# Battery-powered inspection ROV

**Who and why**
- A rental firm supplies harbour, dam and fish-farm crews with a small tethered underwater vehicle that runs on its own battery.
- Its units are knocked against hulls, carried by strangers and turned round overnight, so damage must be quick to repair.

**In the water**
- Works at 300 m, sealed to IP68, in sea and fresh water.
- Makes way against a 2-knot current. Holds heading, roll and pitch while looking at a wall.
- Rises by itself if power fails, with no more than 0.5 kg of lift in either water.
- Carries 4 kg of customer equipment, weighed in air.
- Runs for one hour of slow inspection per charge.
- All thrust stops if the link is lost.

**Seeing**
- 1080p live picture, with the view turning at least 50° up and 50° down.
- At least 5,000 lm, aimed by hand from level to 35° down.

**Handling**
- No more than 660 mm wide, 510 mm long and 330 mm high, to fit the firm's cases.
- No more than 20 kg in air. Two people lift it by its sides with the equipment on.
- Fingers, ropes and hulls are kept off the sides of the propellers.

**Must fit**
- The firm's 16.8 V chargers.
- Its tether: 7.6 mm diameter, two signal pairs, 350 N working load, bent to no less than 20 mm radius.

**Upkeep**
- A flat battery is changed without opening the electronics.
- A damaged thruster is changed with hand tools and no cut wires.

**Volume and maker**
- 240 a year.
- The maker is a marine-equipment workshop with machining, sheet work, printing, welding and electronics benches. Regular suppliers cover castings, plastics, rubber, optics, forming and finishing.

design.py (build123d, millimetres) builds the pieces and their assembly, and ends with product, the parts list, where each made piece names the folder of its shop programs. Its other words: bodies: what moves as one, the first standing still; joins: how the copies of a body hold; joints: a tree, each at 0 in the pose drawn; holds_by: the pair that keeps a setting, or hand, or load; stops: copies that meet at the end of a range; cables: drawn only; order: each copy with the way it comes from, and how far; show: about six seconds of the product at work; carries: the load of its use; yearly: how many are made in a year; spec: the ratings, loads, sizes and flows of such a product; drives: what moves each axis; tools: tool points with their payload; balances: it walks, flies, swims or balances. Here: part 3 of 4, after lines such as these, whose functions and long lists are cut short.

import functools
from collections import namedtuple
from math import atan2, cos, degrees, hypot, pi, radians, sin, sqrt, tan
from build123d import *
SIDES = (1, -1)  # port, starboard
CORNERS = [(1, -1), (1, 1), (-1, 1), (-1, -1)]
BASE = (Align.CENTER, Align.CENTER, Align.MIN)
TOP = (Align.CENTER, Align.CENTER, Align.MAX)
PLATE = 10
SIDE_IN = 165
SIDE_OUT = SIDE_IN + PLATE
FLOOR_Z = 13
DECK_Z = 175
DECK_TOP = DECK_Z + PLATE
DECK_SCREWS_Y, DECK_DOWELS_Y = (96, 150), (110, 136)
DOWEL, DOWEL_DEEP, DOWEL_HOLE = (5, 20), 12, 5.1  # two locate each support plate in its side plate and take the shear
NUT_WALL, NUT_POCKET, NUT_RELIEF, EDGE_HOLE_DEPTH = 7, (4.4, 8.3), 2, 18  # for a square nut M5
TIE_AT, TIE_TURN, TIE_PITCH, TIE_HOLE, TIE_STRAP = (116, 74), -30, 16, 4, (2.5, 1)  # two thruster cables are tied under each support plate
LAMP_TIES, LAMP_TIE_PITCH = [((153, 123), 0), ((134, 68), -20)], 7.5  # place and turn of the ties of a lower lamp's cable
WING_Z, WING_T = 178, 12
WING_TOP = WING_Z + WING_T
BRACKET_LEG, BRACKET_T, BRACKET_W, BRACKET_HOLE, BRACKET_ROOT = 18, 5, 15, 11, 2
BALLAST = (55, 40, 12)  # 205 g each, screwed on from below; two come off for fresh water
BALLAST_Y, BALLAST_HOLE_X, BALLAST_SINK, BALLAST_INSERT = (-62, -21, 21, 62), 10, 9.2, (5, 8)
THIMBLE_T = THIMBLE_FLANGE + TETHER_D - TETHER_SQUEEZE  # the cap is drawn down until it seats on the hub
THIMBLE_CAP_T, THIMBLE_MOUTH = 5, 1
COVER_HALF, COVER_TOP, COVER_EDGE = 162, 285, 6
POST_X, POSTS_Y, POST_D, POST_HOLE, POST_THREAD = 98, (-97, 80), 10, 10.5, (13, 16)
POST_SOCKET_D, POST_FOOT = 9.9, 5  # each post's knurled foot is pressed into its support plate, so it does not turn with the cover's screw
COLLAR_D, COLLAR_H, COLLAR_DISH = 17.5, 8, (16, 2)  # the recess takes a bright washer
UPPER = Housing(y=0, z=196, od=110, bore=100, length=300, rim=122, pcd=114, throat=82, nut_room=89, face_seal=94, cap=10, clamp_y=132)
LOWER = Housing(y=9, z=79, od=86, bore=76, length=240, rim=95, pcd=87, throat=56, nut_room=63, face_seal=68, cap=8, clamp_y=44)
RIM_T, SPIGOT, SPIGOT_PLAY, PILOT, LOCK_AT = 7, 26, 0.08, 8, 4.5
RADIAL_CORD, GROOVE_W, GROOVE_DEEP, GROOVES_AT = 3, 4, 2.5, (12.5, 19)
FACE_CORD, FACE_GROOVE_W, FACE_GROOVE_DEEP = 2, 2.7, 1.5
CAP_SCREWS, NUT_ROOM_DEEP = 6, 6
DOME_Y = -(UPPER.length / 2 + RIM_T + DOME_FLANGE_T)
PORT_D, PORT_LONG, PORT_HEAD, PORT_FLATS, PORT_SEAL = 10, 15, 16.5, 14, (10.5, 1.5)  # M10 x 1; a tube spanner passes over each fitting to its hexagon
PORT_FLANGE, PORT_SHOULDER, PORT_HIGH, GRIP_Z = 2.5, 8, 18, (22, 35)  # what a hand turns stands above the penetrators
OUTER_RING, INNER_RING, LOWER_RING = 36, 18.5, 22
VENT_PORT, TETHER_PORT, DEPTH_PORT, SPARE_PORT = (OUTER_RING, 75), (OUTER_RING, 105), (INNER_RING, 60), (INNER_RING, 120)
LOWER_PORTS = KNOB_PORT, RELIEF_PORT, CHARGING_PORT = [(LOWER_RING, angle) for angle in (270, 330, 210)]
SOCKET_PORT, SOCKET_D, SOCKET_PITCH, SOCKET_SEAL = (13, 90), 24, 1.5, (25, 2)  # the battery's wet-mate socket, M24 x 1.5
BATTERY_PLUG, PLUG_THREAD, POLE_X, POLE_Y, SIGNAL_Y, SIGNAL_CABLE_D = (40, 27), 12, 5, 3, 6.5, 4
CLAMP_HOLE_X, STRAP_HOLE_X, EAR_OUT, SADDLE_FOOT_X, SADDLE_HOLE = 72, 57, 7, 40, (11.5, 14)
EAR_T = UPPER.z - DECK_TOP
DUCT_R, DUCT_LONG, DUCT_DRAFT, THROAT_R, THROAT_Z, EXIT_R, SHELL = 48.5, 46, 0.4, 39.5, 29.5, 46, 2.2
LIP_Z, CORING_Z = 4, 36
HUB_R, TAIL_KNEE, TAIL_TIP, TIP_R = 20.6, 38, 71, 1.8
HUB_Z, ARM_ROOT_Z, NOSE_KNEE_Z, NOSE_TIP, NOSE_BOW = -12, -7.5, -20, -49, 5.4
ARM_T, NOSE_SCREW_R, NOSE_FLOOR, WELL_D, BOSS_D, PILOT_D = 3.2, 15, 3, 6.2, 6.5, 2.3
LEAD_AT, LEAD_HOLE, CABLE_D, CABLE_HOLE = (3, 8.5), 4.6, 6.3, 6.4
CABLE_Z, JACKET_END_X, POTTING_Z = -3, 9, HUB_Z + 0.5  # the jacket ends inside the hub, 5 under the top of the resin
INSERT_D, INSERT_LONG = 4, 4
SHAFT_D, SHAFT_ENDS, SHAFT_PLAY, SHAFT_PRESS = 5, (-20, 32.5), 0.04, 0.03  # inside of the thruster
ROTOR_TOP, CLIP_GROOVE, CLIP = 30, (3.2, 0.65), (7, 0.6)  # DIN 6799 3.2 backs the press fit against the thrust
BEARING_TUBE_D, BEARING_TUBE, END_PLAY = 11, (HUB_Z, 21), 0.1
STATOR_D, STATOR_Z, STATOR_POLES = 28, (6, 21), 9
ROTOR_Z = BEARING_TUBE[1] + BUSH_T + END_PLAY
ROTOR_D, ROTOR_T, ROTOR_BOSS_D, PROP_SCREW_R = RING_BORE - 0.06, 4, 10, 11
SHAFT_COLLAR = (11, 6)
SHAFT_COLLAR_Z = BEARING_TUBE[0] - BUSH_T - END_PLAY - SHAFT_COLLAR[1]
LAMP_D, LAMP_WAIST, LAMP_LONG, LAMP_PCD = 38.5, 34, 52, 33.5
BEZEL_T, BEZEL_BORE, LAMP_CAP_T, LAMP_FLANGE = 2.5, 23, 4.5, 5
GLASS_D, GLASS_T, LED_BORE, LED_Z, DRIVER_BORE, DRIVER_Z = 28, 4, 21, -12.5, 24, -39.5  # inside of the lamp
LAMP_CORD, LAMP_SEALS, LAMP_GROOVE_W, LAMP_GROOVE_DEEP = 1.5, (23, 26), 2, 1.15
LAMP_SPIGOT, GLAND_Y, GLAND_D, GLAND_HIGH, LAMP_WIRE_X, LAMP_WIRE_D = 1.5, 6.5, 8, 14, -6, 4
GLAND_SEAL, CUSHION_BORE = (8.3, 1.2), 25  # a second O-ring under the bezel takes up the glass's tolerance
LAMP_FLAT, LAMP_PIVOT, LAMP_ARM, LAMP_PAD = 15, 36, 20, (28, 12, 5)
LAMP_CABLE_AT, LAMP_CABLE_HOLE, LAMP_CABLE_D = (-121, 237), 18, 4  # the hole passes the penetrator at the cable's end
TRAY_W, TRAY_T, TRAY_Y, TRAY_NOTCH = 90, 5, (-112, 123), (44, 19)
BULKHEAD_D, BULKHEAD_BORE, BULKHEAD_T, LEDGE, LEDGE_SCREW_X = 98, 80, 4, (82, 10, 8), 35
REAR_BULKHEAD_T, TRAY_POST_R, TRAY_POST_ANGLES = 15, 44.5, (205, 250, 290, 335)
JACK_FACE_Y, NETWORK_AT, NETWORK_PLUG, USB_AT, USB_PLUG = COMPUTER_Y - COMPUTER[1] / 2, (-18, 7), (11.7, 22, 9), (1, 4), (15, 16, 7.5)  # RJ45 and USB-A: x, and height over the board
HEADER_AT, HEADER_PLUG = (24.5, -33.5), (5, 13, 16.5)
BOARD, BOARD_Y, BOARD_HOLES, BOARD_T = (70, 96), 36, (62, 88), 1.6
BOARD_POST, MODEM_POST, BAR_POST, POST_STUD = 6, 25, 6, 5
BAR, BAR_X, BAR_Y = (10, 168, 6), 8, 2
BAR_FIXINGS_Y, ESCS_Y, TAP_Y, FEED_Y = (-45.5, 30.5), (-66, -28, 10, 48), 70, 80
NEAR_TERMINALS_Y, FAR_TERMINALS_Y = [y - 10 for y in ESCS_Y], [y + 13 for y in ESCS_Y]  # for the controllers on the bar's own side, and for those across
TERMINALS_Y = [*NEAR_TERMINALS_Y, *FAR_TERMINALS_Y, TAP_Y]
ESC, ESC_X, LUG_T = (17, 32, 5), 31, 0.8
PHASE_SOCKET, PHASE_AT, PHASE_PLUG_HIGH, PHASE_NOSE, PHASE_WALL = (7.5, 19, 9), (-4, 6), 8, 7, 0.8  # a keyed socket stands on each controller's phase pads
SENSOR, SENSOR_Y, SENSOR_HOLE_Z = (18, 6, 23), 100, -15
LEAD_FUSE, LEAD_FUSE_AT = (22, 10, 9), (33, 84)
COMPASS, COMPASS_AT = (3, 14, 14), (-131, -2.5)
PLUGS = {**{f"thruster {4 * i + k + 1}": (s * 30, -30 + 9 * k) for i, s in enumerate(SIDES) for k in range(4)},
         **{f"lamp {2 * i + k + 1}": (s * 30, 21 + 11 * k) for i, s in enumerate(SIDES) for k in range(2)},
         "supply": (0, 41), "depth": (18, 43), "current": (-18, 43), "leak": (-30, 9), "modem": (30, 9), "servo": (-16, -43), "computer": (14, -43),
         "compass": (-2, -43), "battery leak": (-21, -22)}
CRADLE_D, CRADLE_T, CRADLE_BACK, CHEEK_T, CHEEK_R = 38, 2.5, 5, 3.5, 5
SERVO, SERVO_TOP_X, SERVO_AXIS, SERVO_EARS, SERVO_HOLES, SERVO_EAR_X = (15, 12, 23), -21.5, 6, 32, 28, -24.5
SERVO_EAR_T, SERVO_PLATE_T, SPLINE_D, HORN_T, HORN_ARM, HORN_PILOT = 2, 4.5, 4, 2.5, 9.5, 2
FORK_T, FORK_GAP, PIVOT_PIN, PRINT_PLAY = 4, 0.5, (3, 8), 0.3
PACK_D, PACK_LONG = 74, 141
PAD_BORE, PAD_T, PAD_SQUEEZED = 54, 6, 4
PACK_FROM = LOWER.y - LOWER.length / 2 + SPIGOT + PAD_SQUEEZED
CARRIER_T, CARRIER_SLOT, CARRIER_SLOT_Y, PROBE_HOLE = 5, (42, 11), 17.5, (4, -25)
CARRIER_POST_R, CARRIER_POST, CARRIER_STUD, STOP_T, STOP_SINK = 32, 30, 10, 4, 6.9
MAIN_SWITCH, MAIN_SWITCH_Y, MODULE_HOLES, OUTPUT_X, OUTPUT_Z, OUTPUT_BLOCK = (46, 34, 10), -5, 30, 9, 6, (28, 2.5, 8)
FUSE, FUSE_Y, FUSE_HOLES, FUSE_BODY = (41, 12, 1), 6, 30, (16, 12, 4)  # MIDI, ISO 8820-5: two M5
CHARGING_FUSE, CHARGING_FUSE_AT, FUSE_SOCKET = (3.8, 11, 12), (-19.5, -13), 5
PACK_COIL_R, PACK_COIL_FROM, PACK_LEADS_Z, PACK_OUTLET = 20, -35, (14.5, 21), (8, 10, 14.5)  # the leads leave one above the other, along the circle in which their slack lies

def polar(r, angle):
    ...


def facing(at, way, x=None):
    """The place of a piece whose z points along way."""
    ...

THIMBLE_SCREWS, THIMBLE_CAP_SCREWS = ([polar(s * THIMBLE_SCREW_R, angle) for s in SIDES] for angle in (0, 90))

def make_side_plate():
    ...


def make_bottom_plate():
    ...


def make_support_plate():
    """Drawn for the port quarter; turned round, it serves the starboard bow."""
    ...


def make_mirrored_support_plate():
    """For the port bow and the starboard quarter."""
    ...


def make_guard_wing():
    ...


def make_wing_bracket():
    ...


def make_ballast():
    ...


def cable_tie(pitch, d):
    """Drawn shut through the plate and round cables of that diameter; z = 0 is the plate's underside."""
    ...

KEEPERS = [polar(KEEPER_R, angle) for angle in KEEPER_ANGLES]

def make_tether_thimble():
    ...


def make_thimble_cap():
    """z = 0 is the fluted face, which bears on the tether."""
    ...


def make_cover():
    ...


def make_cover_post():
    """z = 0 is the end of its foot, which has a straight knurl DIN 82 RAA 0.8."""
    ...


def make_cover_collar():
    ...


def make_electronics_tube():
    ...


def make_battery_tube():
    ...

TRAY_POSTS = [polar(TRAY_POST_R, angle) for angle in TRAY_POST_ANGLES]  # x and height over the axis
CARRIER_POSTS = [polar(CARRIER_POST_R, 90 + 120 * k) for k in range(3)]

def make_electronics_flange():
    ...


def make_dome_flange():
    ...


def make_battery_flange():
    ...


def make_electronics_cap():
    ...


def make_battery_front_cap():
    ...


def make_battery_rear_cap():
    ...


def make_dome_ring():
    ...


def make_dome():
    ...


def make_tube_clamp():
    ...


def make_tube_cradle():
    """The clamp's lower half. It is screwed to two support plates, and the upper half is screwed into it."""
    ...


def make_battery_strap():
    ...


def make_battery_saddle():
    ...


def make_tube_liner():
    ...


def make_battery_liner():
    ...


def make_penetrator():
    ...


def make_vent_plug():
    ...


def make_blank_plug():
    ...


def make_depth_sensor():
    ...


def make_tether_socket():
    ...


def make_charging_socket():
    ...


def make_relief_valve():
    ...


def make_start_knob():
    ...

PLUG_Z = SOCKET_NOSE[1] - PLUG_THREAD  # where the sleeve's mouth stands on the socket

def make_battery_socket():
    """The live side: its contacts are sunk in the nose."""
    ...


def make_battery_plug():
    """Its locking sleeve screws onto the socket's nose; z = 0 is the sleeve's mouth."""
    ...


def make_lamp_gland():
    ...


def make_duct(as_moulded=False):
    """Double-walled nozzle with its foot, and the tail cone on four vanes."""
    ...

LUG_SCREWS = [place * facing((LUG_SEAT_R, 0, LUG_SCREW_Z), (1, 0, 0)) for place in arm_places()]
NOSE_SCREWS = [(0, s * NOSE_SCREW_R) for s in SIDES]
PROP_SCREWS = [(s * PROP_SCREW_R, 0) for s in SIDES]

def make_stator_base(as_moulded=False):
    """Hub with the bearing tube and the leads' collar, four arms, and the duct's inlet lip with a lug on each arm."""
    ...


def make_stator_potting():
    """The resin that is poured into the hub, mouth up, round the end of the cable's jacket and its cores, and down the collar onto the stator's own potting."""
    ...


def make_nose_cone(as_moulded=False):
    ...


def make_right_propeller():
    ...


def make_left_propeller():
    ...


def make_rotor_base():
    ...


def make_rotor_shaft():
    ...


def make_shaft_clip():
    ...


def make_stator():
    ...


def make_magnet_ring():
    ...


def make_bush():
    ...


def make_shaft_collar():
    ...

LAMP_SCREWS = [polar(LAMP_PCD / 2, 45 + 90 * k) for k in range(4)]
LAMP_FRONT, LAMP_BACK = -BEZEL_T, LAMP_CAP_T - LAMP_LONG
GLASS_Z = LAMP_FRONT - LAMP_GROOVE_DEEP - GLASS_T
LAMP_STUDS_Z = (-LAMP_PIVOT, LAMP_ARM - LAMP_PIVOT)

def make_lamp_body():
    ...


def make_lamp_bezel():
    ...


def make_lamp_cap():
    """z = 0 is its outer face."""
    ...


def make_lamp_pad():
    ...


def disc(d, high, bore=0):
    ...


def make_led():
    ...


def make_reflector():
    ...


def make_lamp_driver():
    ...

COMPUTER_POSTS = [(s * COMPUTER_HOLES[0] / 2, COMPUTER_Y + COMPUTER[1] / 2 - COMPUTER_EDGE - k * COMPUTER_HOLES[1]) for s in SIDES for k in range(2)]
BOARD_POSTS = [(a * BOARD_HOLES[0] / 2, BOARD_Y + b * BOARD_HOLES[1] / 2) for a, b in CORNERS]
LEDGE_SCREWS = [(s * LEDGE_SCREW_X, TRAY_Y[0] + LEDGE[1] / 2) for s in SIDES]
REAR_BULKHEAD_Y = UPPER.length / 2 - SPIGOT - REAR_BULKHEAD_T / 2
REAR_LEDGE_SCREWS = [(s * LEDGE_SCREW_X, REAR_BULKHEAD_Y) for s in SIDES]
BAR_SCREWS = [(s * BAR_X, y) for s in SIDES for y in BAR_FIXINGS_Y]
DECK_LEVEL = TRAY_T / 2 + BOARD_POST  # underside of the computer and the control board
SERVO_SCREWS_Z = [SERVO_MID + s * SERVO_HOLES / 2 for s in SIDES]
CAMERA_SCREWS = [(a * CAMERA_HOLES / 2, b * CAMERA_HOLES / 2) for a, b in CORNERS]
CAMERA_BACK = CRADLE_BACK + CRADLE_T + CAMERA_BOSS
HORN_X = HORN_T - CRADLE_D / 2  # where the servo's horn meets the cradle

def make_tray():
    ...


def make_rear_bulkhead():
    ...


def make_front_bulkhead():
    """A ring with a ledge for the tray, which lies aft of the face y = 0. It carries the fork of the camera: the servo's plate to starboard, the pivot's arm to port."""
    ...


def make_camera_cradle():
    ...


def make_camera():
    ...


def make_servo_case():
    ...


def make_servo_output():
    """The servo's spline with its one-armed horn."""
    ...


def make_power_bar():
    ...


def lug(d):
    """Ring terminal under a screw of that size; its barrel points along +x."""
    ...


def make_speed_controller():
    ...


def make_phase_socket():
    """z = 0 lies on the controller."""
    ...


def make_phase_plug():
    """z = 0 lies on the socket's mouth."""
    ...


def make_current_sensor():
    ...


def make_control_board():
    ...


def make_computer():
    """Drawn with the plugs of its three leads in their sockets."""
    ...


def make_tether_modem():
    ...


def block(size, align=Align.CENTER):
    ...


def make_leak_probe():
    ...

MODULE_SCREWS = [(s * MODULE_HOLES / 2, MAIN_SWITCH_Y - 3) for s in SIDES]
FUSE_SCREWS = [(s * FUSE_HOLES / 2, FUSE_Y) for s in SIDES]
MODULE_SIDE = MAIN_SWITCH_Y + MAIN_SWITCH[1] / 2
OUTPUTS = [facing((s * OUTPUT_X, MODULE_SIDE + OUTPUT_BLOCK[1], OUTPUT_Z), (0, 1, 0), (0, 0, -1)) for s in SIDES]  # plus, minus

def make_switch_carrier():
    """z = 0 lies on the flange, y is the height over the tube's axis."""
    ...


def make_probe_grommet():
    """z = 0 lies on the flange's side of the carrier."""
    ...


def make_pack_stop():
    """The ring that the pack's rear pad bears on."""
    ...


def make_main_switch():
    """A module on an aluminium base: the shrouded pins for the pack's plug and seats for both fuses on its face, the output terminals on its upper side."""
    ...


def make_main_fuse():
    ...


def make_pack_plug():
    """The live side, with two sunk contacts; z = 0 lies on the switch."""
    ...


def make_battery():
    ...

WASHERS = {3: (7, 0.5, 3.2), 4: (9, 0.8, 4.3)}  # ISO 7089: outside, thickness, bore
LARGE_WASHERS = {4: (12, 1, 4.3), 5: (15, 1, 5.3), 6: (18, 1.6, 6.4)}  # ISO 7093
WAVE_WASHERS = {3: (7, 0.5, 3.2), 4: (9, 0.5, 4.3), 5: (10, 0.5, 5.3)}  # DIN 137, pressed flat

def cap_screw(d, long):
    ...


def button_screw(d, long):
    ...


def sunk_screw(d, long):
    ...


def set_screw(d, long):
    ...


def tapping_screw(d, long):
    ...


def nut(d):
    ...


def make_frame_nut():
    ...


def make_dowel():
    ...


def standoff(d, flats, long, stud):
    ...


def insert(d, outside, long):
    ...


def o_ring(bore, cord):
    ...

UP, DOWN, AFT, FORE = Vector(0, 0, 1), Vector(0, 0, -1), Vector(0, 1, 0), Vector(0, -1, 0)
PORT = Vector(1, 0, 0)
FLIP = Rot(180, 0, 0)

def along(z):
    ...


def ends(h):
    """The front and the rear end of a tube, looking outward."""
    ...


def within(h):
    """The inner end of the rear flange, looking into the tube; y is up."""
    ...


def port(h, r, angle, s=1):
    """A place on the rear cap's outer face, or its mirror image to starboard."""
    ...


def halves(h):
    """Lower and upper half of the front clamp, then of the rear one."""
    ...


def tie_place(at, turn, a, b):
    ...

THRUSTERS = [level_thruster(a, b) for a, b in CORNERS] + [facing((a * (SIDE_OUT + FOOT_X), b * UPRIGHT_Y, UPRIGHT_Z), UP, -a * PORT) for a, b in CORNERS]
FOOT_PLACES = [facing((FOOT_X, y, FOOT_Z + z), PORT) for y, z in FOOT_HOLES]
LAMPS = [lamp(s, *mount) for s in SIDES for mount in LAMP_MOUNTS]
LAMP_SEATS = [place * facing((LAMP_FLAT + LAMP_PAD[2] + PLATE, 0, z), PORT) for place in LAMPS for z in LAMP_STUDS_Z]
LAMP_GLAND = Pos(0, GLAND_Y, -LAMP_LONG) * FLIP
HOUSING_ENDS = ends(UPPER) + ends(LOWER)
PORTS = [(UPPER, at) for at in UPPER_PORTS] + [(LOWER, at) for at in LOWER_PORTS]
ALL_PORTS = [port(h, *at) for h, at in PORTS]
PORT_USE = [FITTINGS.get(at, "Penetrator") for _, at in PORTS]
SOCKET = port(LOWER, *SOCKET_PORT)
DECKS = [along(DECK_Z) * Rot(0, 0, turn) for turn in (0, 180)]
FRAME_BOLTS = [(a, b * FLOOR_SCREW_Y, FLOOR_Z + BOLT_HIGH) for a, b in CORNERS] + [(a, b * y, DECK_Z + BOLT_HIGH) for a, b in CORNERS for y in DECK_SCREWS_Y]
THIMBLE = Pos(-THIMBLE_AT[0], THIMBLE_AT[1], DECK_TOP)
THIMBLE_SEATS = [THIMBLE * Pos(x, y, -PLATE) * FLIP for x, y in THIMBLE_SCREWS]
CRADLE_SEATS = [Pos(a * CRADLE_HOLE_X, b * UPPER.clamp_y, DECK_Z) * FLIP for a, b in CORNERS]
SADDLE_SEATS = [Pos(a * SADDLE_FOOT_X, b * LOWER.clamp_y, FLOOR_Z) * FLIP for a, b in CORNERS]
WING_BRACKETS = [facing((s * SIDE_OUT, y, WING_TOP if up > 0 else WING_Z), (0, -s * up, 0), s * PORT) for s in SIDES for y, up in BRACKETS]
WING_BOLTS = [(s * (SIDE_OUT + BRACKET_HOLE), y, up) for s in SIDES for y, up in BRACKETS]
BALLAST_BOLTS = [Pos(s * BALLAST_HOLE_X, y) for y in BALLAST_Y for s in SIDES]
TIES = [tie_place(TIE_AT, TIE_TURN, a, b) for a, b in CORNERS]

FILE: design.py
LAMP_CABLE_TIES = [tie_place(*tie, s, -1) for s in SIDES for tie in LAMP_TIES]
POSTS = [(a * POST_X, POSTS_Y[b > 0]) for a, b in CORNERS]
TRAY = along(UPPER.z)
TILT_AXIS = Pos(0, DOME_Y, UPPER.z)
CARRIER = within(LOWER)
MODULE = CARRIER * along(CARRIER_T)
PACK_PLUG_PLACE = MODULE * along(MAIN_SWITCH[2])
FUSE_SEATS = [MODULE * Pos(x, y, MAIN_SWITCH[2] + FUSE[2]) for x, y in FUSE_SCREWS]
BAR_UNDER = -TRAY_T / 2 - BAR_POST - BAR[2]
TERMINALS = [TRAY * facing((s * BAR_X, y, BAR_UNDER), DOWN, FORE if y in FAR_TERMINALS_Y else s * PORT) for s in SIDES for y in TERMINALS_Y]
FEEDS = [TRAY * facing((s * BAR_X, FEED_Y, BAR_UNDER), DOWN, AFT) for s in SIDES] + [MODULE * place for place in OUTPUTS]
ESCS = [TRAY * Pos(s * ESC_X, y, -TRAY_T / 2) for s in SIDES for y in ESCS_Y]
PHASE_SOCKETS = [TRAY * facing((s * (ESC_X + PHASE_AT[0]), y + PHASE_AT[1], -TRAY_T / 2 - ESC[2]), DOWN, -PORT) for s in SIDES for y in ESCS_Y]
MODEM_LEVEL = DECK_LEVEL + BOARD_T + MODEM_POST
LEAK_PROBES = [within(h) * Pos(0, -r, z + 1.5) * Rot(90, 0, 0) for h, r, z in ((UPPER, (BULKHEAD_D + UPPER.throat) / 4, REAR_BULKHEAD_T), (LOWER, PACK_D / 2 - 4, CARRIER_T))]
COMPASS_PLACE = TRAY * Pos(CRADLE_D / 2 + FORK_GAP + FORK_T + COMPASS[0] / 2, *COMPASS_AT)


def used(name):
    return [place for place, use in zip(ALL_PORTS, PORT_USE) if use == name]


def copies(part, places):
    return [place * part for place in places]


def each(places, *inner):
    return [place * spot for place in places for spot in inner]


if __name__ == "__main__":
    cap_bolts = [Pos(*polar(h.pcd / 2, 90 + 360 / CAP_SCREWS * k), RIM_T + h.cap) for h in (UPPER, LOWER) for k in range(CAP_SCREWS)]
    grooves = [along(-z - GROOVE_W / 2) for z in GROOVES_AT]
    face_seal = along(RIM_T - FACE_GROOVE_DEEP + FACE_CORD / 2)
    assembly = Compound(children=[
        *copies(make_side_plate(), [Plane.YZ.offset(s * (SIDE_IN + PLATE / 2)).location for s in SIDES]),  # Side plate
        along(FLOOR_Z) * make_bottom_plate(),  # Bottom plate-1
        *copies(make_support_plate(), DECKS),  # Support plate
        *copies(make_mirrored_support_plate(), DECKS),  # Mirrored support plate
        *copies(make_dowel(), [facing((a * (SIDE_IN - DOWEL_DEEP), b * y, DECK_Z + PLATE / 2), a * PORT) for a, b in CORNERS for y in DECK_DOWELS_Y]),  # Frame dowel
        *copies(button_screw(5, 25), [facing((a * SIDE_OUT, y, z), a * PORT) for a, y, z in FRAME_BOLTS]),  # Frame screw
        *copies(make_frame_nut(), [facing((a * (SIDE_IN - NUT_WALL), y, z), -a * PORT, UP) for a, y, z in FRAME_BOLTS]),  # Frame nut
        *copies(make_guard_wing(), [along(WING_Z + WING_T / 2) * Rot(0, turn, 0) for turn in (0, 180)]),  # Guard wing
        *copies(make_wing_bracket(), WING_BRACKETS),  # Wing bracket
        *copies(button_screw(4, 22), each(WING_BRACKETS, facing((BRACKET_T, BRACKET_HOLE, 0), PORT))),  # Bracket screw
        *copies(disc(*LARGE_WASHERS[4]), each(WING_BRACKETS, facing((-PLATE, BRACKET_HOLE, 0), -PORT))),  # Bracket washer
        *copies(nut(4), each(WING_BRACKETS, facing((-PLATE - LARGE_WASHERS[4][1], BRACKET_HOLE, 0), -PORT, UP))),  # Bracket nut
        *copies(button_screw(4, 25), [Pos(x, y, WING_TOP + (BRACKET_T if up > 0 else WASHERS[4][1])) for x, y, up in WING_BOLTS]),  # Wing screw
        *copies(disc(*WASHERS[4]), [Pos(x, y, WING_TOP) for x, y, up in WING_BOLTS if up < 0]),  # Wing washer
        *copies(disc(*LARGE_WASHERS[4]), [Pos(x, y, WING_Z) * FLIP for x, y, up in WING_BOLTS if up > 0]),  # Large wing washer
        *copies(nut(4), [facing((x, y, WING_Z - (BRACKET_T if up < 0 else LARGE_WASHERS[4][1])), DOWN, AFT) for x, y, up in WING_BOLTS]),  # Wing nut
        *copies(make_ballast(), [Pos(0, y, FLOOR_Z) for y in BALLAST_Y]),  # Ballast
        *copies(sunk_screw(4, 20), each(BALLAST_BOLTS, along(FLOOR_Z - BALLAST[2] + BALLAST_SINK / 2 - 1.12 * 4) * FLIP)),  # Ballast screw
        *copies(insert(4, *BALLAST_INSERT), each(BALLAST_BOLTS, along(FLOOR_Z) * FLIP)),  # Ballast insert
        *copies(cable_tie(TIE_PITCH, CABLE_D), TIES),  # Cable tie
        *copies(cable_tie(LAMP_TIE_PITCH, LAMP_CABLE_D), LAMP_CABLE_TIES),  # Lamp cable tie
        THIMBLE * make_tether_thimble(),  # Tether thimble-1
        *copies(disc(*LARGE_WASHERS[6]), THIMBLE_SEATS),  # Thimble washer
        *copies(button_screw(6, 22), each(THIMBLE_SEATS, along(LARGE_WASHERS[6][1]))),  # Thimble screw
        THIMBLE * along(THIMBLE_T) * make_thimble_cap(),  # Thimble cap-1
        *copies(button_screw(5, 16), [THIMBLE * Pos(x, y, THIMBLE_T + THIMBLE_CAP_T) for x, y in THIMBLE_CAP_SCREWS]),  # Thimble cap screw
        *copies(button_screw(3, 16), [THIMBLE * Pos(x, y, THIMBLE_T + THIMBLE_CAP_T) for x, y in KEEPERS]),  # Keeper screw
        Pos() * make_cover(),  # Cover-1
        *copies(make_cover_post(), [Pos(x, y, DECK_TOP - POST_FOOT) for x, y in POSTS]),  # Cover post
        *copies(button_screw(5, 16), [Pos(x, y, DECK_Z) * FLIP for x, y in POSTS]),  # Post screw
        *copies(make_cover_collar(), [Pos(x, y, COVER_TOP) for x, y in POSTS]),  # Cover collar
        *copies(disc(*LARGE_WASHERS[5]), [Pos(x, y, COVER_TOP + COLLAR_H - COLLAR_DISH[1]) for x, y in POSTS]),  # Cover washer
        *copies(button_screw(5, 16), [Pos(x, y, COVER_TOP + COLLAR_H - COLLAR_DISH[1] + LARGE_WASHERS[5][1]) for x, y in POSTS]),  # Cover screw
        *copies(make_tube_cradle(), halves(UPPER)[::2]),  # Tube cradle
        *copies(make_tube_clamp(), halves(UPPER)[1::2]),  # Tube clamp
        *copies(make_tube_liner(), halves(UPPER)),  # Tube liner
        *copies(cap_screw(4, 20), [Pos(a * CLAMP_HOLE_X, b * UPPER.clamp_y, UPPER.z + EAR_T) for a, b in CORNERS]),  # Clamp screw
        *copies(disc(*LARGE_WASHERS[4]), CRADLE_SEATS),  # Cradle washer
        *copies(button_screw(4, 20), each(CRADLE_SEATS, along(LARGE_WASHERS[4][1]))),  # Cradle screw
        *copies(make_battery_saddle(), halves(LOWER)[::2]),  # Battery saddle
        *copies(make_battery_strap(), halves(LOWER)[1::2]),  # Battery strap
        *copies(make_battery_liner(), halves(LOWER)),  # Battery liner
        *copies(disc(*LARGE_WASHERS[4]), SADDLE_SEATS),  # Saddle washer
        *copies(cap_screw(4, 20), each(SADDLE_SEATS, along(LARGE_WASHERS[4][1]))),  # Saddle screw
        *copies(cap_screw(4, 20), [Pos(a * STRAP_HOLE_X, b * LOWER.clamp_y, LOWER.z + EAR_T) for a, b in CORNERS]),  # Strap screw
        facing((0, 0, UPPER.z), AFT, PORT) * make_electronics_tube(),  # Electronics tube-1
        facing((0, LOWER.y, LOWER.z), AFT, PORT) * make_battery_tube(),  # Battery tube-1
        HOUSING_ENDS[0] * make_dome_flange(),  # Dome flange-1
        HOUSING_ENDS[1] * make_electronics_flange(),  # Electronics flange-1
        *copies(make_battery_flange(), ends(LOWER)),  # Battery flange
        *copies(o_ring(UPPER.bore - 5, RADIAL_CORD), each(ends(UPPER), *grooves)),  # Large radial O-ring
        *copies(o_ring(LOWER.bore - 5, RADIAL_CORD), each(ends(LOWER), *grooves)),  # Small radial O-ring
        *copies(o_ring(UPPER.face_seal, FACE_CORD), each(ends(UPPER), face_seal)),  # Large face O-ring
        *copies(o_ring(LOWER.face_seal, FACE_CORD), each(ends(LOWER), face_seal)),  # Small face O-ring
        *copies(button_screw(3, 8), [end * facing((s * h.od / 2, 0, -LOCK_AT), s * PORT) for h in (UPPER, LOWER) for end in ends(h) for s in SIDES]),  # Lock screw
        HOUSING_ENDS[0] * along(RIM_T) * make_dome(),  # Dome-1
        HOUSING_ENDS[0] * along(RIM_T) * make_dome_ring(),  # Dome ring-1
        HOUSING_ENDS[1] * along(RIM_T) * make_electronics_cap(),  # Electronics cap-1
        HOUSING_ENDS[2] * along(RIM_T) * make_battery_front_cap(),  # Battery front cap-1
        HOUSING_ENDS[3] * along(RIM_T) * make_battery_rear_cap(),  # Battery rear cap-1
        *copies(cap_screw(3, 16), each(ends(UPPER), *cap_bolts[:CAP_SCREWS])),  # Upper cap screw
        *copies(cap_screw(3, 14), each(ends(LOWER), *cap_bolts[CAP_SCREWS:])),  # Lower cap screw
        *copies(make_penetrator(), used("Penetrator")),  # Penetrator
        *copies(make_vent_plug(), used("Vent plug")),  # Vent plug
        *copies(make_blank_plug(), used("Blank plug")),  # Blank plug
        *copies(make_depth_sensor(), used("Depth sensor")),  # Depth sensor
        *copies(make_tether_socket(), used("Tether socket")),  # Tether socket
        *copies(make_charging_socket(), used("Charging socket")),  # Charging socket
        *copies(make_start_knob(), used("Start knob")),  # Start knob
        *copies(make_relief_valve(), used("Relief valve")),  # Relief valve
        *copies(o_ring(*PORT_SEAL), each(ALL_PORTS, along(0.27 * PORT_SEAL[1]))),  # Port O-ring
        *copies(nut(PORT_D), [port(h, *at) * along(-h.cap) * FLIP for h, at in PORTS]),  # Port nut
        SOCKET * make_battery_socket(),  # Battery socket-1
        SOCKET * along(0.27 * SOCKET_SEAL[1]) * o_ring(*SOCKET_SEAL),  # Socket O-ring-1
        SOCKET * along(-LOWER.cap) * FLIP * nut(SOCKET_D),  # Socket nut-1
        SOCKET * along(PLUG_Z) * make_battery_plug(),  # Battery plug-1
        *copies(make_duct(), THRUSTERS),  # Duct
        *copies(insert(3, INSERT_D, INSERT_LONG), each(THRUSTERS, *FOOT_PLACES)),  # Foot insert
        *copies(disc(*WASHERS[3]), each(THRUSTERS, *[place * along(PLATE) for place in FOOT_PLACES])),  # Foot washer
        *copies(button_screw(3, 14), each(THRUSTERS, *[place * along(PLATE + WASHERS[3][1]) for place in FOOT_PLACES])),  # Foot screw
        *copies(make_stator_base(), THRUSTERS),  # Stator base
        *copies(tapping_screw(2.2, 6.5), each(THRUSTERS, *LUG_SCREWS)),  # Duct screw
        *copies(make_nose_cone(), THRUSTERS),  # Nose cone
        *copies(tapping_screw(2.9, 13), each(THRUSTERS, *[Pos(x, y, HUB_Z - NOSE_FLOOR) * FLIP for x, y in NOSE_SCREWS])),  # Nose screw
        *copies(make_bush(), each(THRUSTERS, along(BEARING_TUBE[1]), along(BEARING_TUBE[0]) * FLIP)),  # Bush
        *copies(make_stator(), THRUSTERS),  # Stator
        *copies(make_stator_potting(), THRUSTERS),  # Stator potting
        *copies(make_magnet_ring(), THRUSTERS),  # Magnet ring
        *copies(make_rotor_base(), each(THRUSTERS, along(ROTOR_Z))),  # Rotor base
        *copies(make_rotor_shaft(), THRUSTERS),  # Rotor shaft
        *copies(make_shaft_clip(), each(THRUSTERS, along(ROTOR_TOP) * Rot(0, 0, 90))),  # Shaft clip
        *copies(make_shaft_collar(), each(THRUSTERS, along(SHAFT_COLLAR_Z))),  # Shaft collar
        *copies(set_screw(3, 3), each(THRUSTERS, facing((-(SHAFT_D - SHAFT_PLAY) / 2 - 3, 0, SHAFT_COLLAR_Z + SHAFT_COLLAR[1] / 2), -PORT))),  # Collar screw
        *copies(make_right_propeller(), THRUSTERS[::2]),  # Right propeller
        *copies(make_left_propeller(), THRUSTERS[1::2]),  # Left propeller
        *copies(button_screw(3, 6), each(THRUSTERS, *[Pos(x, y, ROTOR_Z + ROTOR_T + SHELL) for x, y in PROP_SCREWS])),  # Propeller screw
        *copies(make_lamp_body(), LAMPS),  # Lamp body
        *copies(make_lamp_bezel(), LAMPS),  # Lamp bezel

        *copies(make_lamp_cap(), each(LAMPS, along(-LAMP_LONG))),  # Lamp cap
        *copies(disc(GLASS_D, GLASS_T), each(LAMPS, along(GLASS_Z))),  # Lamp glass
        *copies(make_led(), each(LAMPS, along(LED_Z))),  # LED
        *copies(make_reflector(), each(LAMPS, along(LED_Z + BOARD_T))),  # Reflector
        *copies(make_lamp_driver(), each(LAMPS, along(DRIVER_Z))),  # Lamp driver
        *copies(o_ring(LAMP_SEALS[0], LAMP_CORD), each(LAMPS, along(GLASS_Z - LAMP_GROOVE_DEEP + LAMP_CORD / 2))),  # Glass O-ring
        *copies(o_ring(CUSHION_BORE, LAMP_CORD), each(LAMPS, along(LAMP_FRONT - LAMP_GROOVE_DEEP / 2))),  # Cushion O-ring
        *copies(o_ring(LAMP_SEALS[1], LAMP_CORD), each(LAMPS, along(LAMP_BACK + LAMP_GROOVE_DEEP - LAMP_CORD / 2))),  # Lamp cap O-ring
        *copies(cap_screw(2, 6), each(LAMPS, *[Pos(x, y) for x, y in LAMP_SCREWS])),  # Bezel screw
        *copies(cap_screw(2, 8), each(LAMPS, *[Pos(x, y, -LAMP_LONG) * FLIP for x, y in LAMP_SCREWS])),  # Lamp cap screw
        *copies(make_lamp_gland(), each(LAMPS, LAMP_GLAND)),  # Lamp gland
        *copies(o_ring(*GLAND_SEAL), each(LAMPS, LAMP_GLAND * along(0.27 * GLAND_SEAL[1]))),  # Gland O-ring
        *copies(make_lamp_pad(), each(LAMPS, facing((LAMP_FLAT, 0, sum(LAMP_STUDS_Z) / 2), PORT, UP))),  # Lamp pad
        *copies(disc(*WAVE_WASHERS[4]), LAMP_SEATS),  # Lamp washer
        *copies(button_screw(4, 25), each(LAMP_SEATS, along(WAVE_WASHERS[4][1]))),  # Lamp screw
        TRAY * make_tray(),  # Tray-1
        TRAY * Pos(0, TRAY_Y[0]) * make_front_bulkhead(),  # Front bulkhead-1
        within(UPPER) * along(REAR_BULKHEAD_T / 2) * make_rear_bulkhead(),  # Rear bulkhead-1
        *copies(cap_screw(3, 20), [within(UPPER) * Pos(x, y, REAR_BULKHEAD_T) for x, y in TRAY_POSTS]),  # Bulkhead screw
        *copies(tapping_screw(2.9, 13), [TRAY * Pos(x, y, TRAY_T / 2) for x, y in LEDGE_SCREWS]),  # Tray screw
        *copies(cap_screw(3, 12), [TRAY * Pos(x, y, TRAY_T / 2) for x, y in REAR_LEDGE_SCREWS]),  # Ledge screw
        *copies(standoff(3, 5.5, BAR_POST, POST_STUD), [TRAY * Pos(x, y, -TRAY_T / 2) * FLIP for x, y in BAR_SCREWS]),  # Bar standoff
        *copies(make_power_bar(), [TRAY * Pos(s * BAR_X, 0, BAR_UNDER + BAR[2]) for s in SIDES]),  # Power bar
        *copies(button_screw(3, 10), [TRAY * Pos(x, y, BAR_UNDER) * FLIP for x, y in BAR_SCREWS]),  # Bar screw
        *copies(lug(3), TERMINALS),  # Ring terminal
        *copies(disc(*WAVE_WASHERS[3]), each(TERMINALS, along(LUG_T))),  # Terminal washer
        *copies(button_screw(3, 6), each(TERMINALS, along(LUG_T + WAVE_WASHERS[3][1]))),  # Terminal screw
        *copies(lug(4), FEEDS),  # Feed terminal
        *copies(disc(*WAVE_WASHERS[4]), each(FEEDS, along(LUG_T))),  # Feed washer
        *copies(button_screw(4, 6), each(FEEDS, along(LUG_T + WAVE_WASHERS[4][1]))),  # Feed screw
        *copies(make_speed_controller(), ESCS),  # Speed controller
        *copies(make_phase_socket(), PHASE_SOCKETS),  # Phase socket
        *copies(make_phase_plug(), each(PHASE_SOCKETS, along(PHASE_SOCKET[2]))),  # Phase plug
        TRAY * Pos(BAR_X, SENSOR_Y, -TRAY_T / 2) * make_current_sensor(),  # Current sensor-1
        TRAY * Pos(*LEAD_FUSE_AT, -TRAY_T / 2) * block(LEAD_FUSE, TOP),  # Lead fuse-1
        *copies(make_leak_probe(), LEAK_PROBES),  # Leak probe
        COMPASS_PLACE * block(COMPASS),  # Compass-1
        *copies(standoff(2.5, 5, BOARD_POST, POST_STUD), [TRAY * Pos(x, y, TRAY_T / 2) for x, y in COMPUTER_POSTS + BOARD_POSTS]),  # Board standoff
        *copies(standoff(2.5, 5, MODEM_POST, POST_STUD), [TRAY * Pos(x, y, DECK_LEVEL + BOARD_T) for x, y in COMPUTER_POSTS]),  # Modem standoff
        TRAY * Pos(0, BOARD_Y, DECK_LEVEL) * make_control_board(),  # Control board-1
        TRAY * along(DECK_LEVEL) * make_computer(),  # Computer-1
        TRAY * along(MODEM_LEVEL) * make_tether_modem(),  # Tether modem-1
        *copies(cap_screw(2.5, 6), [TRAY * Pos(x, y, z + BOARD_T) for posts, z in ((BOARD_POSTS, DECK_LEVEL), (COMPUTER_POSTS, MODEM_LEVEL)) for x, y in posts]),  # Board screw
        TILT_AXIS * make_camera_cradle(),  # Camera cradle-1
        TILT_AXIS * make_camera(),  # Camera-1
        *copies(tapping_screw(2.2, 6.5), [TILT_AXIS * facing((x, CAMERA_BACK + BOARD_T, z), AFT) for x, z in CAMERA_SCREWS]),  # Camera screw
        TILT_AXIS * make_servo_case(),  # Servo case-1
        TILT_AXIS * make_servo_output(),  # Servo output-1
        TILT_AXIS * facing((HORN_X + CHEEK_T, 0, HORN_ARM), PORT) * cap_screw(2, 6),  # Horn screw-1
        *copies(tapping_screw(2.2, 6.5), [TILT_AXIS * facing((SERVO_EAR_X - SERVO_EAR_T, 0, z), -PORT) for z in SERVO_SCREWS_Z]),  # Servo screw
        TILT_AXIS * facing((CRADLE_D / 2 + FORK_GAP + FORK_T, 0, 0), -PORT) * disc(*PIVOT_PIN),  # Pivot pin-1
        facing((0, PACK_FROM, LOWER.z), AFT) * make_battery(),  # Battery-1
        *copies(disc(PACK_D - 1, PAD_T, PAD_BORE), [facing((0, y + (PAD_SQUEEZED - PAD_T) / 2, LOWER.z), AFT) for y in (PACK_FROM - PAD_SQUEEZED, PACK_FROM + PACK_LONG)]),  # Battery pad
        CARRIER * make_switch_carrier(),  # Switch carrier-1
        CARRIER * Pos(0, PROBE_HOLE[1]) * make_probe_grommet(),  # Probe grommet-1
        *copies(standoff(3, 5.5, CARRIER_POST, CARRIER_STUD), [MODULE * Pos(x, y) for x, y in CARRIER_POSTS]),  # Carrier standoff
        MODULE * along(CARRIER_POST) * make_pack_stop(),  # Pack stop-1
        *copies(sunk_screw(3, 8), [MODULE * Pos(x, y, CARRIER_POST + STOP_T - STOP_SINK / 2 + 1.12 * 3) for x, y in CARRIER_POSTS]),  # Stop screw
        MODULE * make_main_switch(),  # Main switch-1
        *copies(cap_screw(3, 10), [CARRIER * Pos(x, y) * FLIP for x, y in MODULE_SCREWS]),  # Module screw
        MODULE * Pos(0, FUSE_Y, MAIN_SWITCH[2]) * make_main_fuse(),  # Main fuse-1
        *copies(disc(*WAVE_WASHERS[5]), FUSE_SEATS),  # Fuse washer
        *copies(button_screw(5, 8), each(FUSE_SEATS, along(WAVE_WASHERS[5][1]))),  # Fuse screw
        MODULE * Pos(*CHARGING_FUSE_AT, MAIN_SWITCH[2] - FUSE_SOCKET) * block(CHARGING_FUSE, BASE),  # Charging fuse-1
        PACK_PLUG_PLACE * make_pack_plug(),  # Pack plug-1
    ])


# ---------------------------------------------------------------- cables

def numbers(v):
    return [round(c, 3) for c in Vector(v)]


def way_of(place, way):
    return (place * Pos(Vector(way))).position - place.position


def on(place, at, way, body="frame"):
    """A point of a cable and its heading, given in a piece's own coordinates."""
    return [body, numbers((place * Pos(Vector(at))).position), numbers(way_of(place, way).normalized())]


def via(at, way):
    return on(Pos(), at, way)


def inside(at, way):
    return on(TRAY, at, way)


def cable(d, colour, *points):
    return {"d": d, "finish": f"{colour} rubber", "through": list(points)}


def lane(s, angle, y):
    """A place in the cover's tunnel, at that angle above the level."""
    x, z = polar(LANE_R, angle)
    return Vector(s * x, y, UPPER.z + z)


def into(gland, start, y=None):
    """From a lane along the tube, round a half turn and through a penetrator. The turn begins at y, or abreast of the penetrator's tip."""
    tip = (gland * along(PORT_HIGH)).position
    start, end = (Vector(point.X, y or tip.Y, point.Z) for point in (start, tip))
    return [via(start, AFT), via((start + end) / 2 + AFT * (end - start).length / 2, end - start), via(end, FORE), out_of(gland)]


def out_of(gland, way=DOWN, x=0, y=0):
    return on(gland, (x, y, -PORT_LONG), way)


def sided(s, point, *points):
    """Points that are given for the port side, on the side s."""
    return [point((s * at[0], *at[1:]), (s * way[0], *way[1:])) for at, way in points]


def plug(name, dx=0):
    x, y = PLUGS[name]
    return inside((x + dx, BOARD_Y + y, DECK_LEVEL + BOARD_T), DOWN)


def thruster_cables(s, row):
    """One thruster's way to its controller: row 0 and 1 are the front upright and level one, 2 and 3 the rear level and upright one."""
    b, level = (-1, 1)[row // 2], row in (1, 2)
    corner, (at, angle, climb, *phases) = CORNERS.index((s, b)), THRUSTER_WAYS[row]
    unit, gland, esc, name = THRUSTERS[corner + 4 * (not level)], port(UPPER, *at, s), ESCS[4 * (s < 0) + row], f"thruster {4 * (s < 0) + row + 1}"
    hub = [on(unit, (x, LEAD_AT[1], CABLE_Z), PORT) for x in (JACKET_END_X, HUB_R - 2)]
    hub += [on(unit, (34, LEAD_AT[1] - 2 * s * b, -9), (1, -0.3 * s * b, -1))] if level else sided(s, via, ((168, b * 109 - 4 * s, 159), (-1, -0.6 * b, 0)))
    tie = [on(TIES[corner], ((-1) ** level * CABLE_D / 2, -s * b * past, -CABLE_D / 2 - 0.05), (0, -s * b, 0)) for past in (0, 15)]
    y, under, near, far = ESCS_Y[row], -ESC[2], TERMINALS[len(TERMINALS_Y) * (s < 0) + row], TERMINALS[len(TERMINALS_Y) * (s > 0) + 4 + row]
    return [*[cable(2, colour, *[on(unit, (LEAD_AT[0] - u, LEAD_AT[1] + v, z), DOWN) for z in (STATOR_Z[0], LIP_Z - 1)], on(unit, (JACKET_END_X + 2, LEAD_AT[1] + v, CABLE_Z - u), PORT))
              for colour, (u, v) in zip(("blue", "green", "white"), [polar(1.2, 120 * k) for k in range(3)])],
            cable(CABLE_D, "black", *hub, *tie, *sided(s, via, climb), via(lane(s, angle, LANES_FROM[b > 0]), AFT), *into(gland, lane(s, angle, 0))),
            cable(PHASES_D, "blue", on(PHASE_SOCKETS[4 * (s < 0) + row], (0, 0, PHASE_SOCKET[2] + PHASE_PLUG_HIGH), UP), *sided(s, inside, *phases), out_of(gland, UP)),
            cable(SUPPLY_D, POLES[s], on(esc, (-3.6 * s, -10, under), DOWN), on(near, LUG_MOUTH, -PORT)),
            cable(SUPPLY_D, POLES[-s], on(esc, (3.6 * s, -10, under), DOWN), *sided(s, inside, ((12, y - 11 - s, -23.3 + 2.8 * s), (-1, 0, 0))), on(far, LUG_MOUTH, -PORT)),
            cable(1.4, "white", on(esc, (s * ESC[0] / 2, 0, -3.5), s * PORT), inside((s * 47, y, 2), UP), inside((s * 40, (y + BOARD_Y + PLUGS[name][1]) / 2, 20), (-s, (BOARD_Y + PLUGS[name][1] - y) / 15, 0.3)), plug(name))]


def lamp_cables(s, low):
    k = 2 * (s < 0) + low
    unit, name, gland, angle = LAMPS[k], f"lamp {k + 1}", port(UPPER, OUTER_RING, 45 - 30 * low, s), LAMP_LANES[low]
    if low:  # through the side window, up behind the front strut, and aft under the support plate
        ties = [on(tie, (0, 0, -LAMP_CABLE_D / 2 - 0.05), (0, s, 0)) for tie in LAMP_CABLE_TIES[k - 1:k + 1]]
        way = [*sided(s, via, ((178, -133, 96), (-1, 0, 0.5)), ((162, -160, 116), (0, -1, 1)), ((161, -166, 148), (0, 0.3, 1))), *ties,
               *sided(s, via, ((129, -55, 173), (-0.4, 1, 0)), ((96, -20, 216), (-1, 0.5, 1)))]
    else:
        way = sided(s, via, ((SIDE_OUT + 1, *LAMP_CABLE_AT), (-1, 0, 0)), ((150, *LAMP_CABLE_AT), (-1, 0, 0)), ((60, -112, 242), (-1, 0.5, 0.3)))
    return [cable(LAMP_CABLE_D, "black", *[on(unit * LAMP_GLAND, (0, 0, z), UP, name) for z in (-LAMP_CAP_T - LAMP_SPIGOT, GLAND_HIGH)], *way,
                  via(lane(s, angle, LANES_FROM[0] if low else -70), AFT), *into(gland, lane(s, angle, 0))),
            cable(2.4, "yellow", out_of(gland), inside((s * (27 + 3 * low), 97, 25 - 3 * low), FORE), plug(name)),
            cable(1.1, "grey", *[on(unit, at, heading, name) for at, heading in LAMP_SLACK]),
            *[cable(1.2, colour, on(unit, (LAMP_WIRE_X, y, DRIVER_Z - 0.5), UP, name), on(unit, (LAMP_WIRE_X, y, LED_Z + 1), UP, name)) for y, colour in ((0.8, "red"), (-0.8, "black"))]]


def power_cables(s):
    """One pole: from the pack to the switch, on to the battery's socket, and from its plug through the upper cap to a bar."""
    gland, back, colour = port(UPPER, OUTER_RING, -75, s), SOCKET * Pos(s * POLE_X, -POLE_Y, PLUG_Z + BATTERY_PLUG[1]), POLES[s]
    coil = [on(PACK_PLUG_PLACE * Rot(0, 0, PACK_COIL_FROM + turn), (PACK_COIL_R, 0, PACK_LEADS_Z[s > 0] + up), (0, 1, rise)) for turn, up, rise in PACK_LEADS[s]]
    return [cable(CABLE_D, colour, *coil),
            cable(CABLE_D, colour, on(FEEDS[2 + (s < 0)], FEED_MOUTH, PORT), out_of(SOCKET, UP, s * POLE_X, -POLE_Y)),
            cable(CABLE_D, colour, *into(gland, back.position, back.position.Y)),
            cable(CABLE_D, colour, out_of(gland), inside((s * BAR_X, SENSOR_Y + SENSOR[1], SENSOR_HOLE_Z - TRAY_T / 2), FORE), on(FEEDS[s < 0], FEED_MOUTH, -PORT))]


def to_switch(d, colour, gland, s, k):
    """A core from a fitting of the battery's cap, through the carrier's slot to the main switch."""
    x = s * (16 + 2.4 * k)
    return cable(d, colour, out_of(gland, DOWN, s * (2.4 * k - 1.2)), on(CARRIER, (x, 19, -3), (0.1 * s, 0.3, 1)), on(MODULE, (x, MODULE_SIDE, 8), (0, -1, 0.3)))


POLES, PHASES_D, SUPPLY_D, LUG_MOUTH, FEED_MOUTH = {1: "red", -1: "black"}, 4.8, 3, (10.2, 0, 2.2), (13.6, 0, 2.9)
LANE_R, LAMP_LANES, LANES_FROM = 68.5, (56, 40), (18, 76)  # the cover's tunnel keeps the cables away from the thrusters
THRUSTER_WAYS = [((INNER_RING, -60), 32, ((92, -26, 197), (-0.6, 0.7, 0.9)), ((16, -48, -40), (-1, 1.2, -0.15)), ((5, -10, -40), (0, 1, 0)), ((5, 70, -38), (0, 1, 0.1)), ((2.6, 121, -27), (0, 1, 0.4))),  # port, lane, climb to it; and the phases' way from their plug to the flange
                 ((INNER_RING, 0), 48, ((80, -30, 208), (-0.6, 0.6, 1)), ((19, -8, -39), (-0.6, 1, -0.1)), ((11.5, 30, -38), (0, 1, 0)), ((13, 80, -34), (0.1, 1, 0.15)), ((19.5, 117, -22), (0.1, 1, 0.7))),
                 ((OUTER_RING, -45), 17, ((80, 44, 192), (-0.8, 0.1, 1)), ((21.5, 31, -39), (-0.3, 1, -0.1)), ((19, 68, -36), (0, 1, 0.15)), ((25, 108, -27), (0.05, 1, 0.1))),
                 ((OUTER_RING, -15), 24, ((78, 33, 198), (-0.9, 0.1, 1)), ((26, 69, -38), (0, 1, 0)), ((32.5, 100, -23), (0.1, 1, 0.5)), ((34, 122, -15), (0, 1, 0.2)))]
LAMP_SLACK = [((0, GLAND_Y, LAMP_BACK + LAMP_SPIGOT), UP), ((-3.6, 7, -42.4), (-1, 0, 0)), ((-9.8, 0, -43), FORE), ((0, -10.2, -44), PORT), ((10.4, -2.6, -43), AFT), ((5, 2.5, -42.4), -PORT)]  # a turn that lets the cap be lifted
PACK_LEADS = {1: [(0, 0, 0), (75, 0, 0), (150, 1.3, 0.08), (225, 4, 0.1)], -1: [(0, 0, 0), (75, 0, 0), (150, 1.3, 0.08), (225, 4, 0.15), (280, 10.5, 0.4)]}  # turn, climb and slope of the slack that lets the flange come out
COMPUTER_TOP, MODEM_TOP = DECK_LEVEL + BOARD_T, MODEM_LEVEL + BOARD_T
SIGNAL_GLAND, SIGNAL_BACK = port(UPPER, 0, 0), SOCKET * Pos(0, SIGNAL_Y, PLUG_Z + BATTERY_PLUG[1])

# Rails
#   16.8 V, 90 A: 4S pack, polarised plug, 100 A fuse, solid-state switch, wet-mate socket and plug, two leads of 10 mm2 in polyurethane, which the potting bonds to,
#     current sensor, brass bars on nylon; eight 30 A controllers on 2.5 mm2, each with a keyed 40 A plug and three cores of 1.5 mm2 in etched PTFE to its stator.
#     All eight motors at full power would draw 196 A. The controller holds their sum to 90 A, and stops them if the sensor reads under 0.3 V, as it does with its lead off.
#     Without any software the switch trips at 120 A, within 1 ms on a short, and the fuse backs it up. Switch, plugs and sockets are all rated for 200 A.
#   16.8 V, 7 A: bars, a 10 A fuse at the tap, 1.5 mm2 to the control board; four lamps at 0.9 A, each with a dimming line, and the tether modem.
#   5 V, 3 A: the board's converter; computer with camera, tilt servo, current sensor.  3.3 V, 0.2 A: controller, inertial sensor, compass, depth sensor, and a leak probe in each housing.
# The start knob works the main switch, which cuts every drive. The thrusters are sensorless and have no brakes; they stop when the link is lost.
# The charging socket feeds the pack on 1.5 mm2, through a 15 A fuse and a diode in the main switch that keeps its pins dead.
# Most signal, lamp and motor leads have their cores drawn as one cable, and the plugs at the boards' small sockets are left out
cables = [
    *[lead for s in SIDES for row in range(4) for lead in thruster_cables(s, row)],
    *[lead for s in SIDES for low in (0, 1) for lead in lamp_cables(s, low)],
    *power_cables(1), *power_cables(-1),
    *[to_switch(1.4, colour, port(LOWER, *KNOB_PORT), 1, k) for k, colour in enumerate(("white", "grey"))],
    *[to_switch(2.2, colour, port(LOWER, *CHARGING_PORT), -1, k) for k, colour in enumerate(POLES.values())],
    cable(1.4, "blue", on(LEAK_PROBES[1], (0, 1.5, 2), AFT), *[on(CARRIER, (0, PROBE_HOLE[1], z), DOWN) for z in (8, -1)], on(CARRIER, (0, -8, -13), (0, 1, -0.2)), out_of(SOCKET, UP, 0, SIGNAL_Y)),
    cable(SIGNAL_CABLE_D, "black", on(SIGNAL_BACK, (0, 0, 0), UP), via((0, 226, 138), UP), on(SIGNAL_GLAND, (0, 0, PORT_HIGH), DOWN), out_of(SIGNAL_GLAND)),
    cable(1.4, "blue", out_of(SIGNAL_GLAND), inside((-8, 95, 29), FORE), inside((-19, 34, 26), FORE), plug("battery leak")),
    cable(2.4, "red", on(TERMINALS[len(TERMINALS_Y) - 1], LUG_MOUTH, PORT), inside((28, LEAD_FUSE_AT[1] - LEAD_FUSE[1] / 2, -8), (0, 1, 0.5))),
    cable(2.4, "red", inside((28, LEAD_FUSE_AT[1] + LEAD_FUSE[1] / 2, -7), AFT), inside((12, 112, 0), (-0.3, 0, 1)), inside((5, 92, 24), FORE), plug("supply", 2.5)),
    cable(2.4, "black", on(TERMINALS[-1], LUG_MOUTH, PORT), inside((-29, 84, -11), (0, 1, 0.3)), inside((-12, 112, 0), (0.3, 0, 1)), inside((-4, 92, 24), FORE), plug("supply", -2.5)),
    cable(2, "green", out_of(port(UPPER, *DEPTH_PORT)), inside((17, 97, 22), FORE), plug("depth")),
    cable(3, "orange", out_of(port(UPPER, *TETHER_PORT)), inside((0, 95, 36), FORE), inside((0, -20, MODEM_TOP + 5), FORE)),
    cable(1.6, "grey", inside((BAR_X - 6, SENSOR_Y + SENSOR[1] / 2, -7), AFT), inside((-4, 110, 0), (-0.5, 0, 1)), inside((-16, 92, 21), FORE), plug("current")),
    cable(1.4, "blue", inside((-6, REAR_BULKHEAD_Y - 9, -45), (-1, -1, 0)), inside((-32, 86, -34), (-1, -0.4, 1)), inside((-47, 72, 0), UP), inside((-39, 56, 21), (1, -1, 0)), plug("leak")),
    cable(2, "green", on(COMPASS_PLACE, (0, COMPASS[1] / 2, 4), AFT), inside((33, -108, 14), (0.1, 1, 0.6)), inside((33, -24, 22), AFT), inside((16, -3, 27), (-1, 0, 0)), plug("compass")),
    cable(2, "red", inside((9, -20, MODEM_TOP + 5), AFT), inside((18, 25, 30), AFT), plug("modem")),
    *[cable(1.4, colour, inside((HEADER_AT[0], HEADER_AT[1] + 2 * dx, COMPUTER_TOP + HEADER_PLUG[2]), (-0.3, 0, 1)), inside((16 + dx, -27 + 2 * dx, 31.5), (-0.6, 1, 0)), plug("computer", dx)) for dx, colour in ((-1.8, "red"), (0, "grey"), (1.8, "black"))],
    cable(3.6, "blue", inside((NETWORK_AT[0], JACK_FACE_Y - NETWORK_PLUG[1], COMPUTER_TOP + NETWORK_AT[1]), FORE), inside((-10, -138, 26), (1, 0, 1.1)), inside((-2, -124, 35), AFT), inside((0, -82, MODEM_TOP + 5), AFT)),
    cable(2, "black", on(TILT_AXIS, (0, CAMERA_BACK + BOARD_T + 4, 0), AFT, "camera"), inside((9, -137, -2), (1, 0.1, 0)), inside((15.5, -136, 5), UP), inside((USB_AT[0], JACK_FACE_Y - USB_PLUG[1], COMPUTER_TOP + USB_AT[1]), AFT)),
    *[cable(1.1, colour, on(TILT_AXIS, (SERVO_TOP_X - 12 + dx, SERVO[1] / 2, 10), AFT), inside((-33 + dx, -112, 14), AFT), inside((-33 + dx, -30, 22), AFT), plug("servo", dx))
      for dx, colour in ((-1.2, "orange"), (0, "red"), (1.2, "brown"))],
]

# ---------------------------------------------------------------- pieces


def made(name, material, finish, **more):
    return {name: {"folder": name.lower().replace(" ", "_"), "material": material, "finish": finish, **more}}


def bought(name, what, material, finish, grams=None, **more):
    return {name: {"bought": what, "material": material, "finish": finish, **({"grams": grams} if grams else {}), **more}}


def thread(male, d, pitch, start, end):
    return {"male": male, "d": d, "pitch": pitch, "from": [0, 0, start], "to": [0, 0, end]}


def tapped_at(d, pitch, place, deep):
    return {"male": False, "d": d, "pitch": pitch, "from": numbers(place.position), "to": numbers((place * along(-deep)).position)}


def posts(d, pitch, long, stud=POST_STUD):
    return [thread(True, d, pitch, 0, -stud), thread(False, d, pitch, long, long - min(long - 1, 7))]


ALU, STEEL, BLACK, ANODISED = "aluminium 6061-T6", "stainless steel 316", "#2c2d2f plastic", "#37383b anodised aluminium"
PORT_THREAD = {"threads": [thread(True, PORT_D, 1, 0, -PORT_LONG)]}
SERVO_NAME, MOTOR_NAME = "hobby servo, low profile, metal gears and horn, 5 V, 0.25 N m", "frameless brushless outrunner motor 28 x 11, potted, 12 poles of N42SH, 16.8 V 350 W"
SCREWS = {"Frame screw": "ISO7380 M5x25", "Bracket screw": "ISO7380 M4x22", "Bracket nut": "ISO10511 M4", "Wing screw": "ISO7380 M4x25", "Wing nut": "ISO10511 M4",
          "Ballast screw": "ISO10642 M4x20", "Ballast insert": "INSERT M4x8", "Thimble screw": "ISO7380 M6x22", "Thimble cap screw": "ISO7380 M5x16", "Keeper screw": "ISO7380 M3x16", "Post screw": "ISO7380 M5x16", "Cover screw": "ISO7380 M5x16",
          "Clamp screw": "ISO4762 M4x20", "Cradle screw": "ISO7380 M4x20", "Saddle screw": "ISO4762 M4x20", "Strap screw": "ISO4762 M4x20", "Lock screw": "ISO7380 M3x8",
          "Upper cap screw": "ISO4762 M3x16", "Lower cap screw": "ISO4762 M3x14", "Foot screw": "ISO7380 M3x14", "Duct screw": "TAPPING 2.2x6.5", "Nose screw": "TAPPING 2.9x13",
          "Collar screw": "ISO4026 M3x3", "Propeller screw": "ISO7380 M3x6", "Lamp screw": "ISO7380 M4x25",
          "Bulkhead screw": "ISO4762 M3x20", "Tray screw": "TAPPING 2.9x13", "Ledge screw": "ISO4762 M3x12", "Bar screw": "ISO7380 M3x10", "Terminal screw": "ISO7380 M3x6", "Feed screw": "ISO7380 M4x6",
          "Board screw": "ISO4762 M2.5x6", "Camera screw": "TAPPING 2.2x6.5", "Servo screw": "TAPPING 2.2x6.5", "Horn screw": "ISO4762 M2x6",
          "Module screw": "ISO4762 M3x10", "Fuse screw": "ISO7380 M5x8", "Stop screw": "ISO10642 M3x8",
          "Pivot pin": "ISO2338 3x8", "Shaft clip": "DIN6799 3.2", "Foot insert": "INSERT M3x4", "Foot washer": "ISO7089 M3", "Wing washer": "ISO7089 M4",
          "Lamp washer": "DIN137 M4", "Terminal washer": "DIN137 M3", "Feed washer": "DIN137 M4", "Fuse washer": "DIN137 M5"}
BLACK_SCREWS = {"Bezel screw": "ISO4762 M2x6", "Lamp cap screw": "ISO4762 M2x8"}
WIDE_WASHERS = {"Bracket washer": 4, "Large wing washer": 4, "Cradle washer": 4, "Saddle washer": 4, "Cover washer": 5, "Thimble washer": 6}
O_RINGS = {"Large radial O-ring": (UPPER.bore - 5, RADIAL_CORD), "Small radial O-ring": (LOWER.bore - 5, RADIAL_CORD), "Large face O-ring": (UPPER.face_seal, FACE_CORD), "Small face O-ring": (LOWER.face_seal, FACE_CORD),
           "Port O-ring": PORT_SEAL, "Socket O-ring": SOCKET_SEAL, "Glass O-ring": (LAMP_SEALS[0], LAMP_CORD), "Cushion O-ring": (CUSHION_BORE, LAMP_CORD), "Lamp cap O-ring": (LAMP_SEALS[1], LAMP_CORD), "Gland O-ring": GLAND_SEAL}
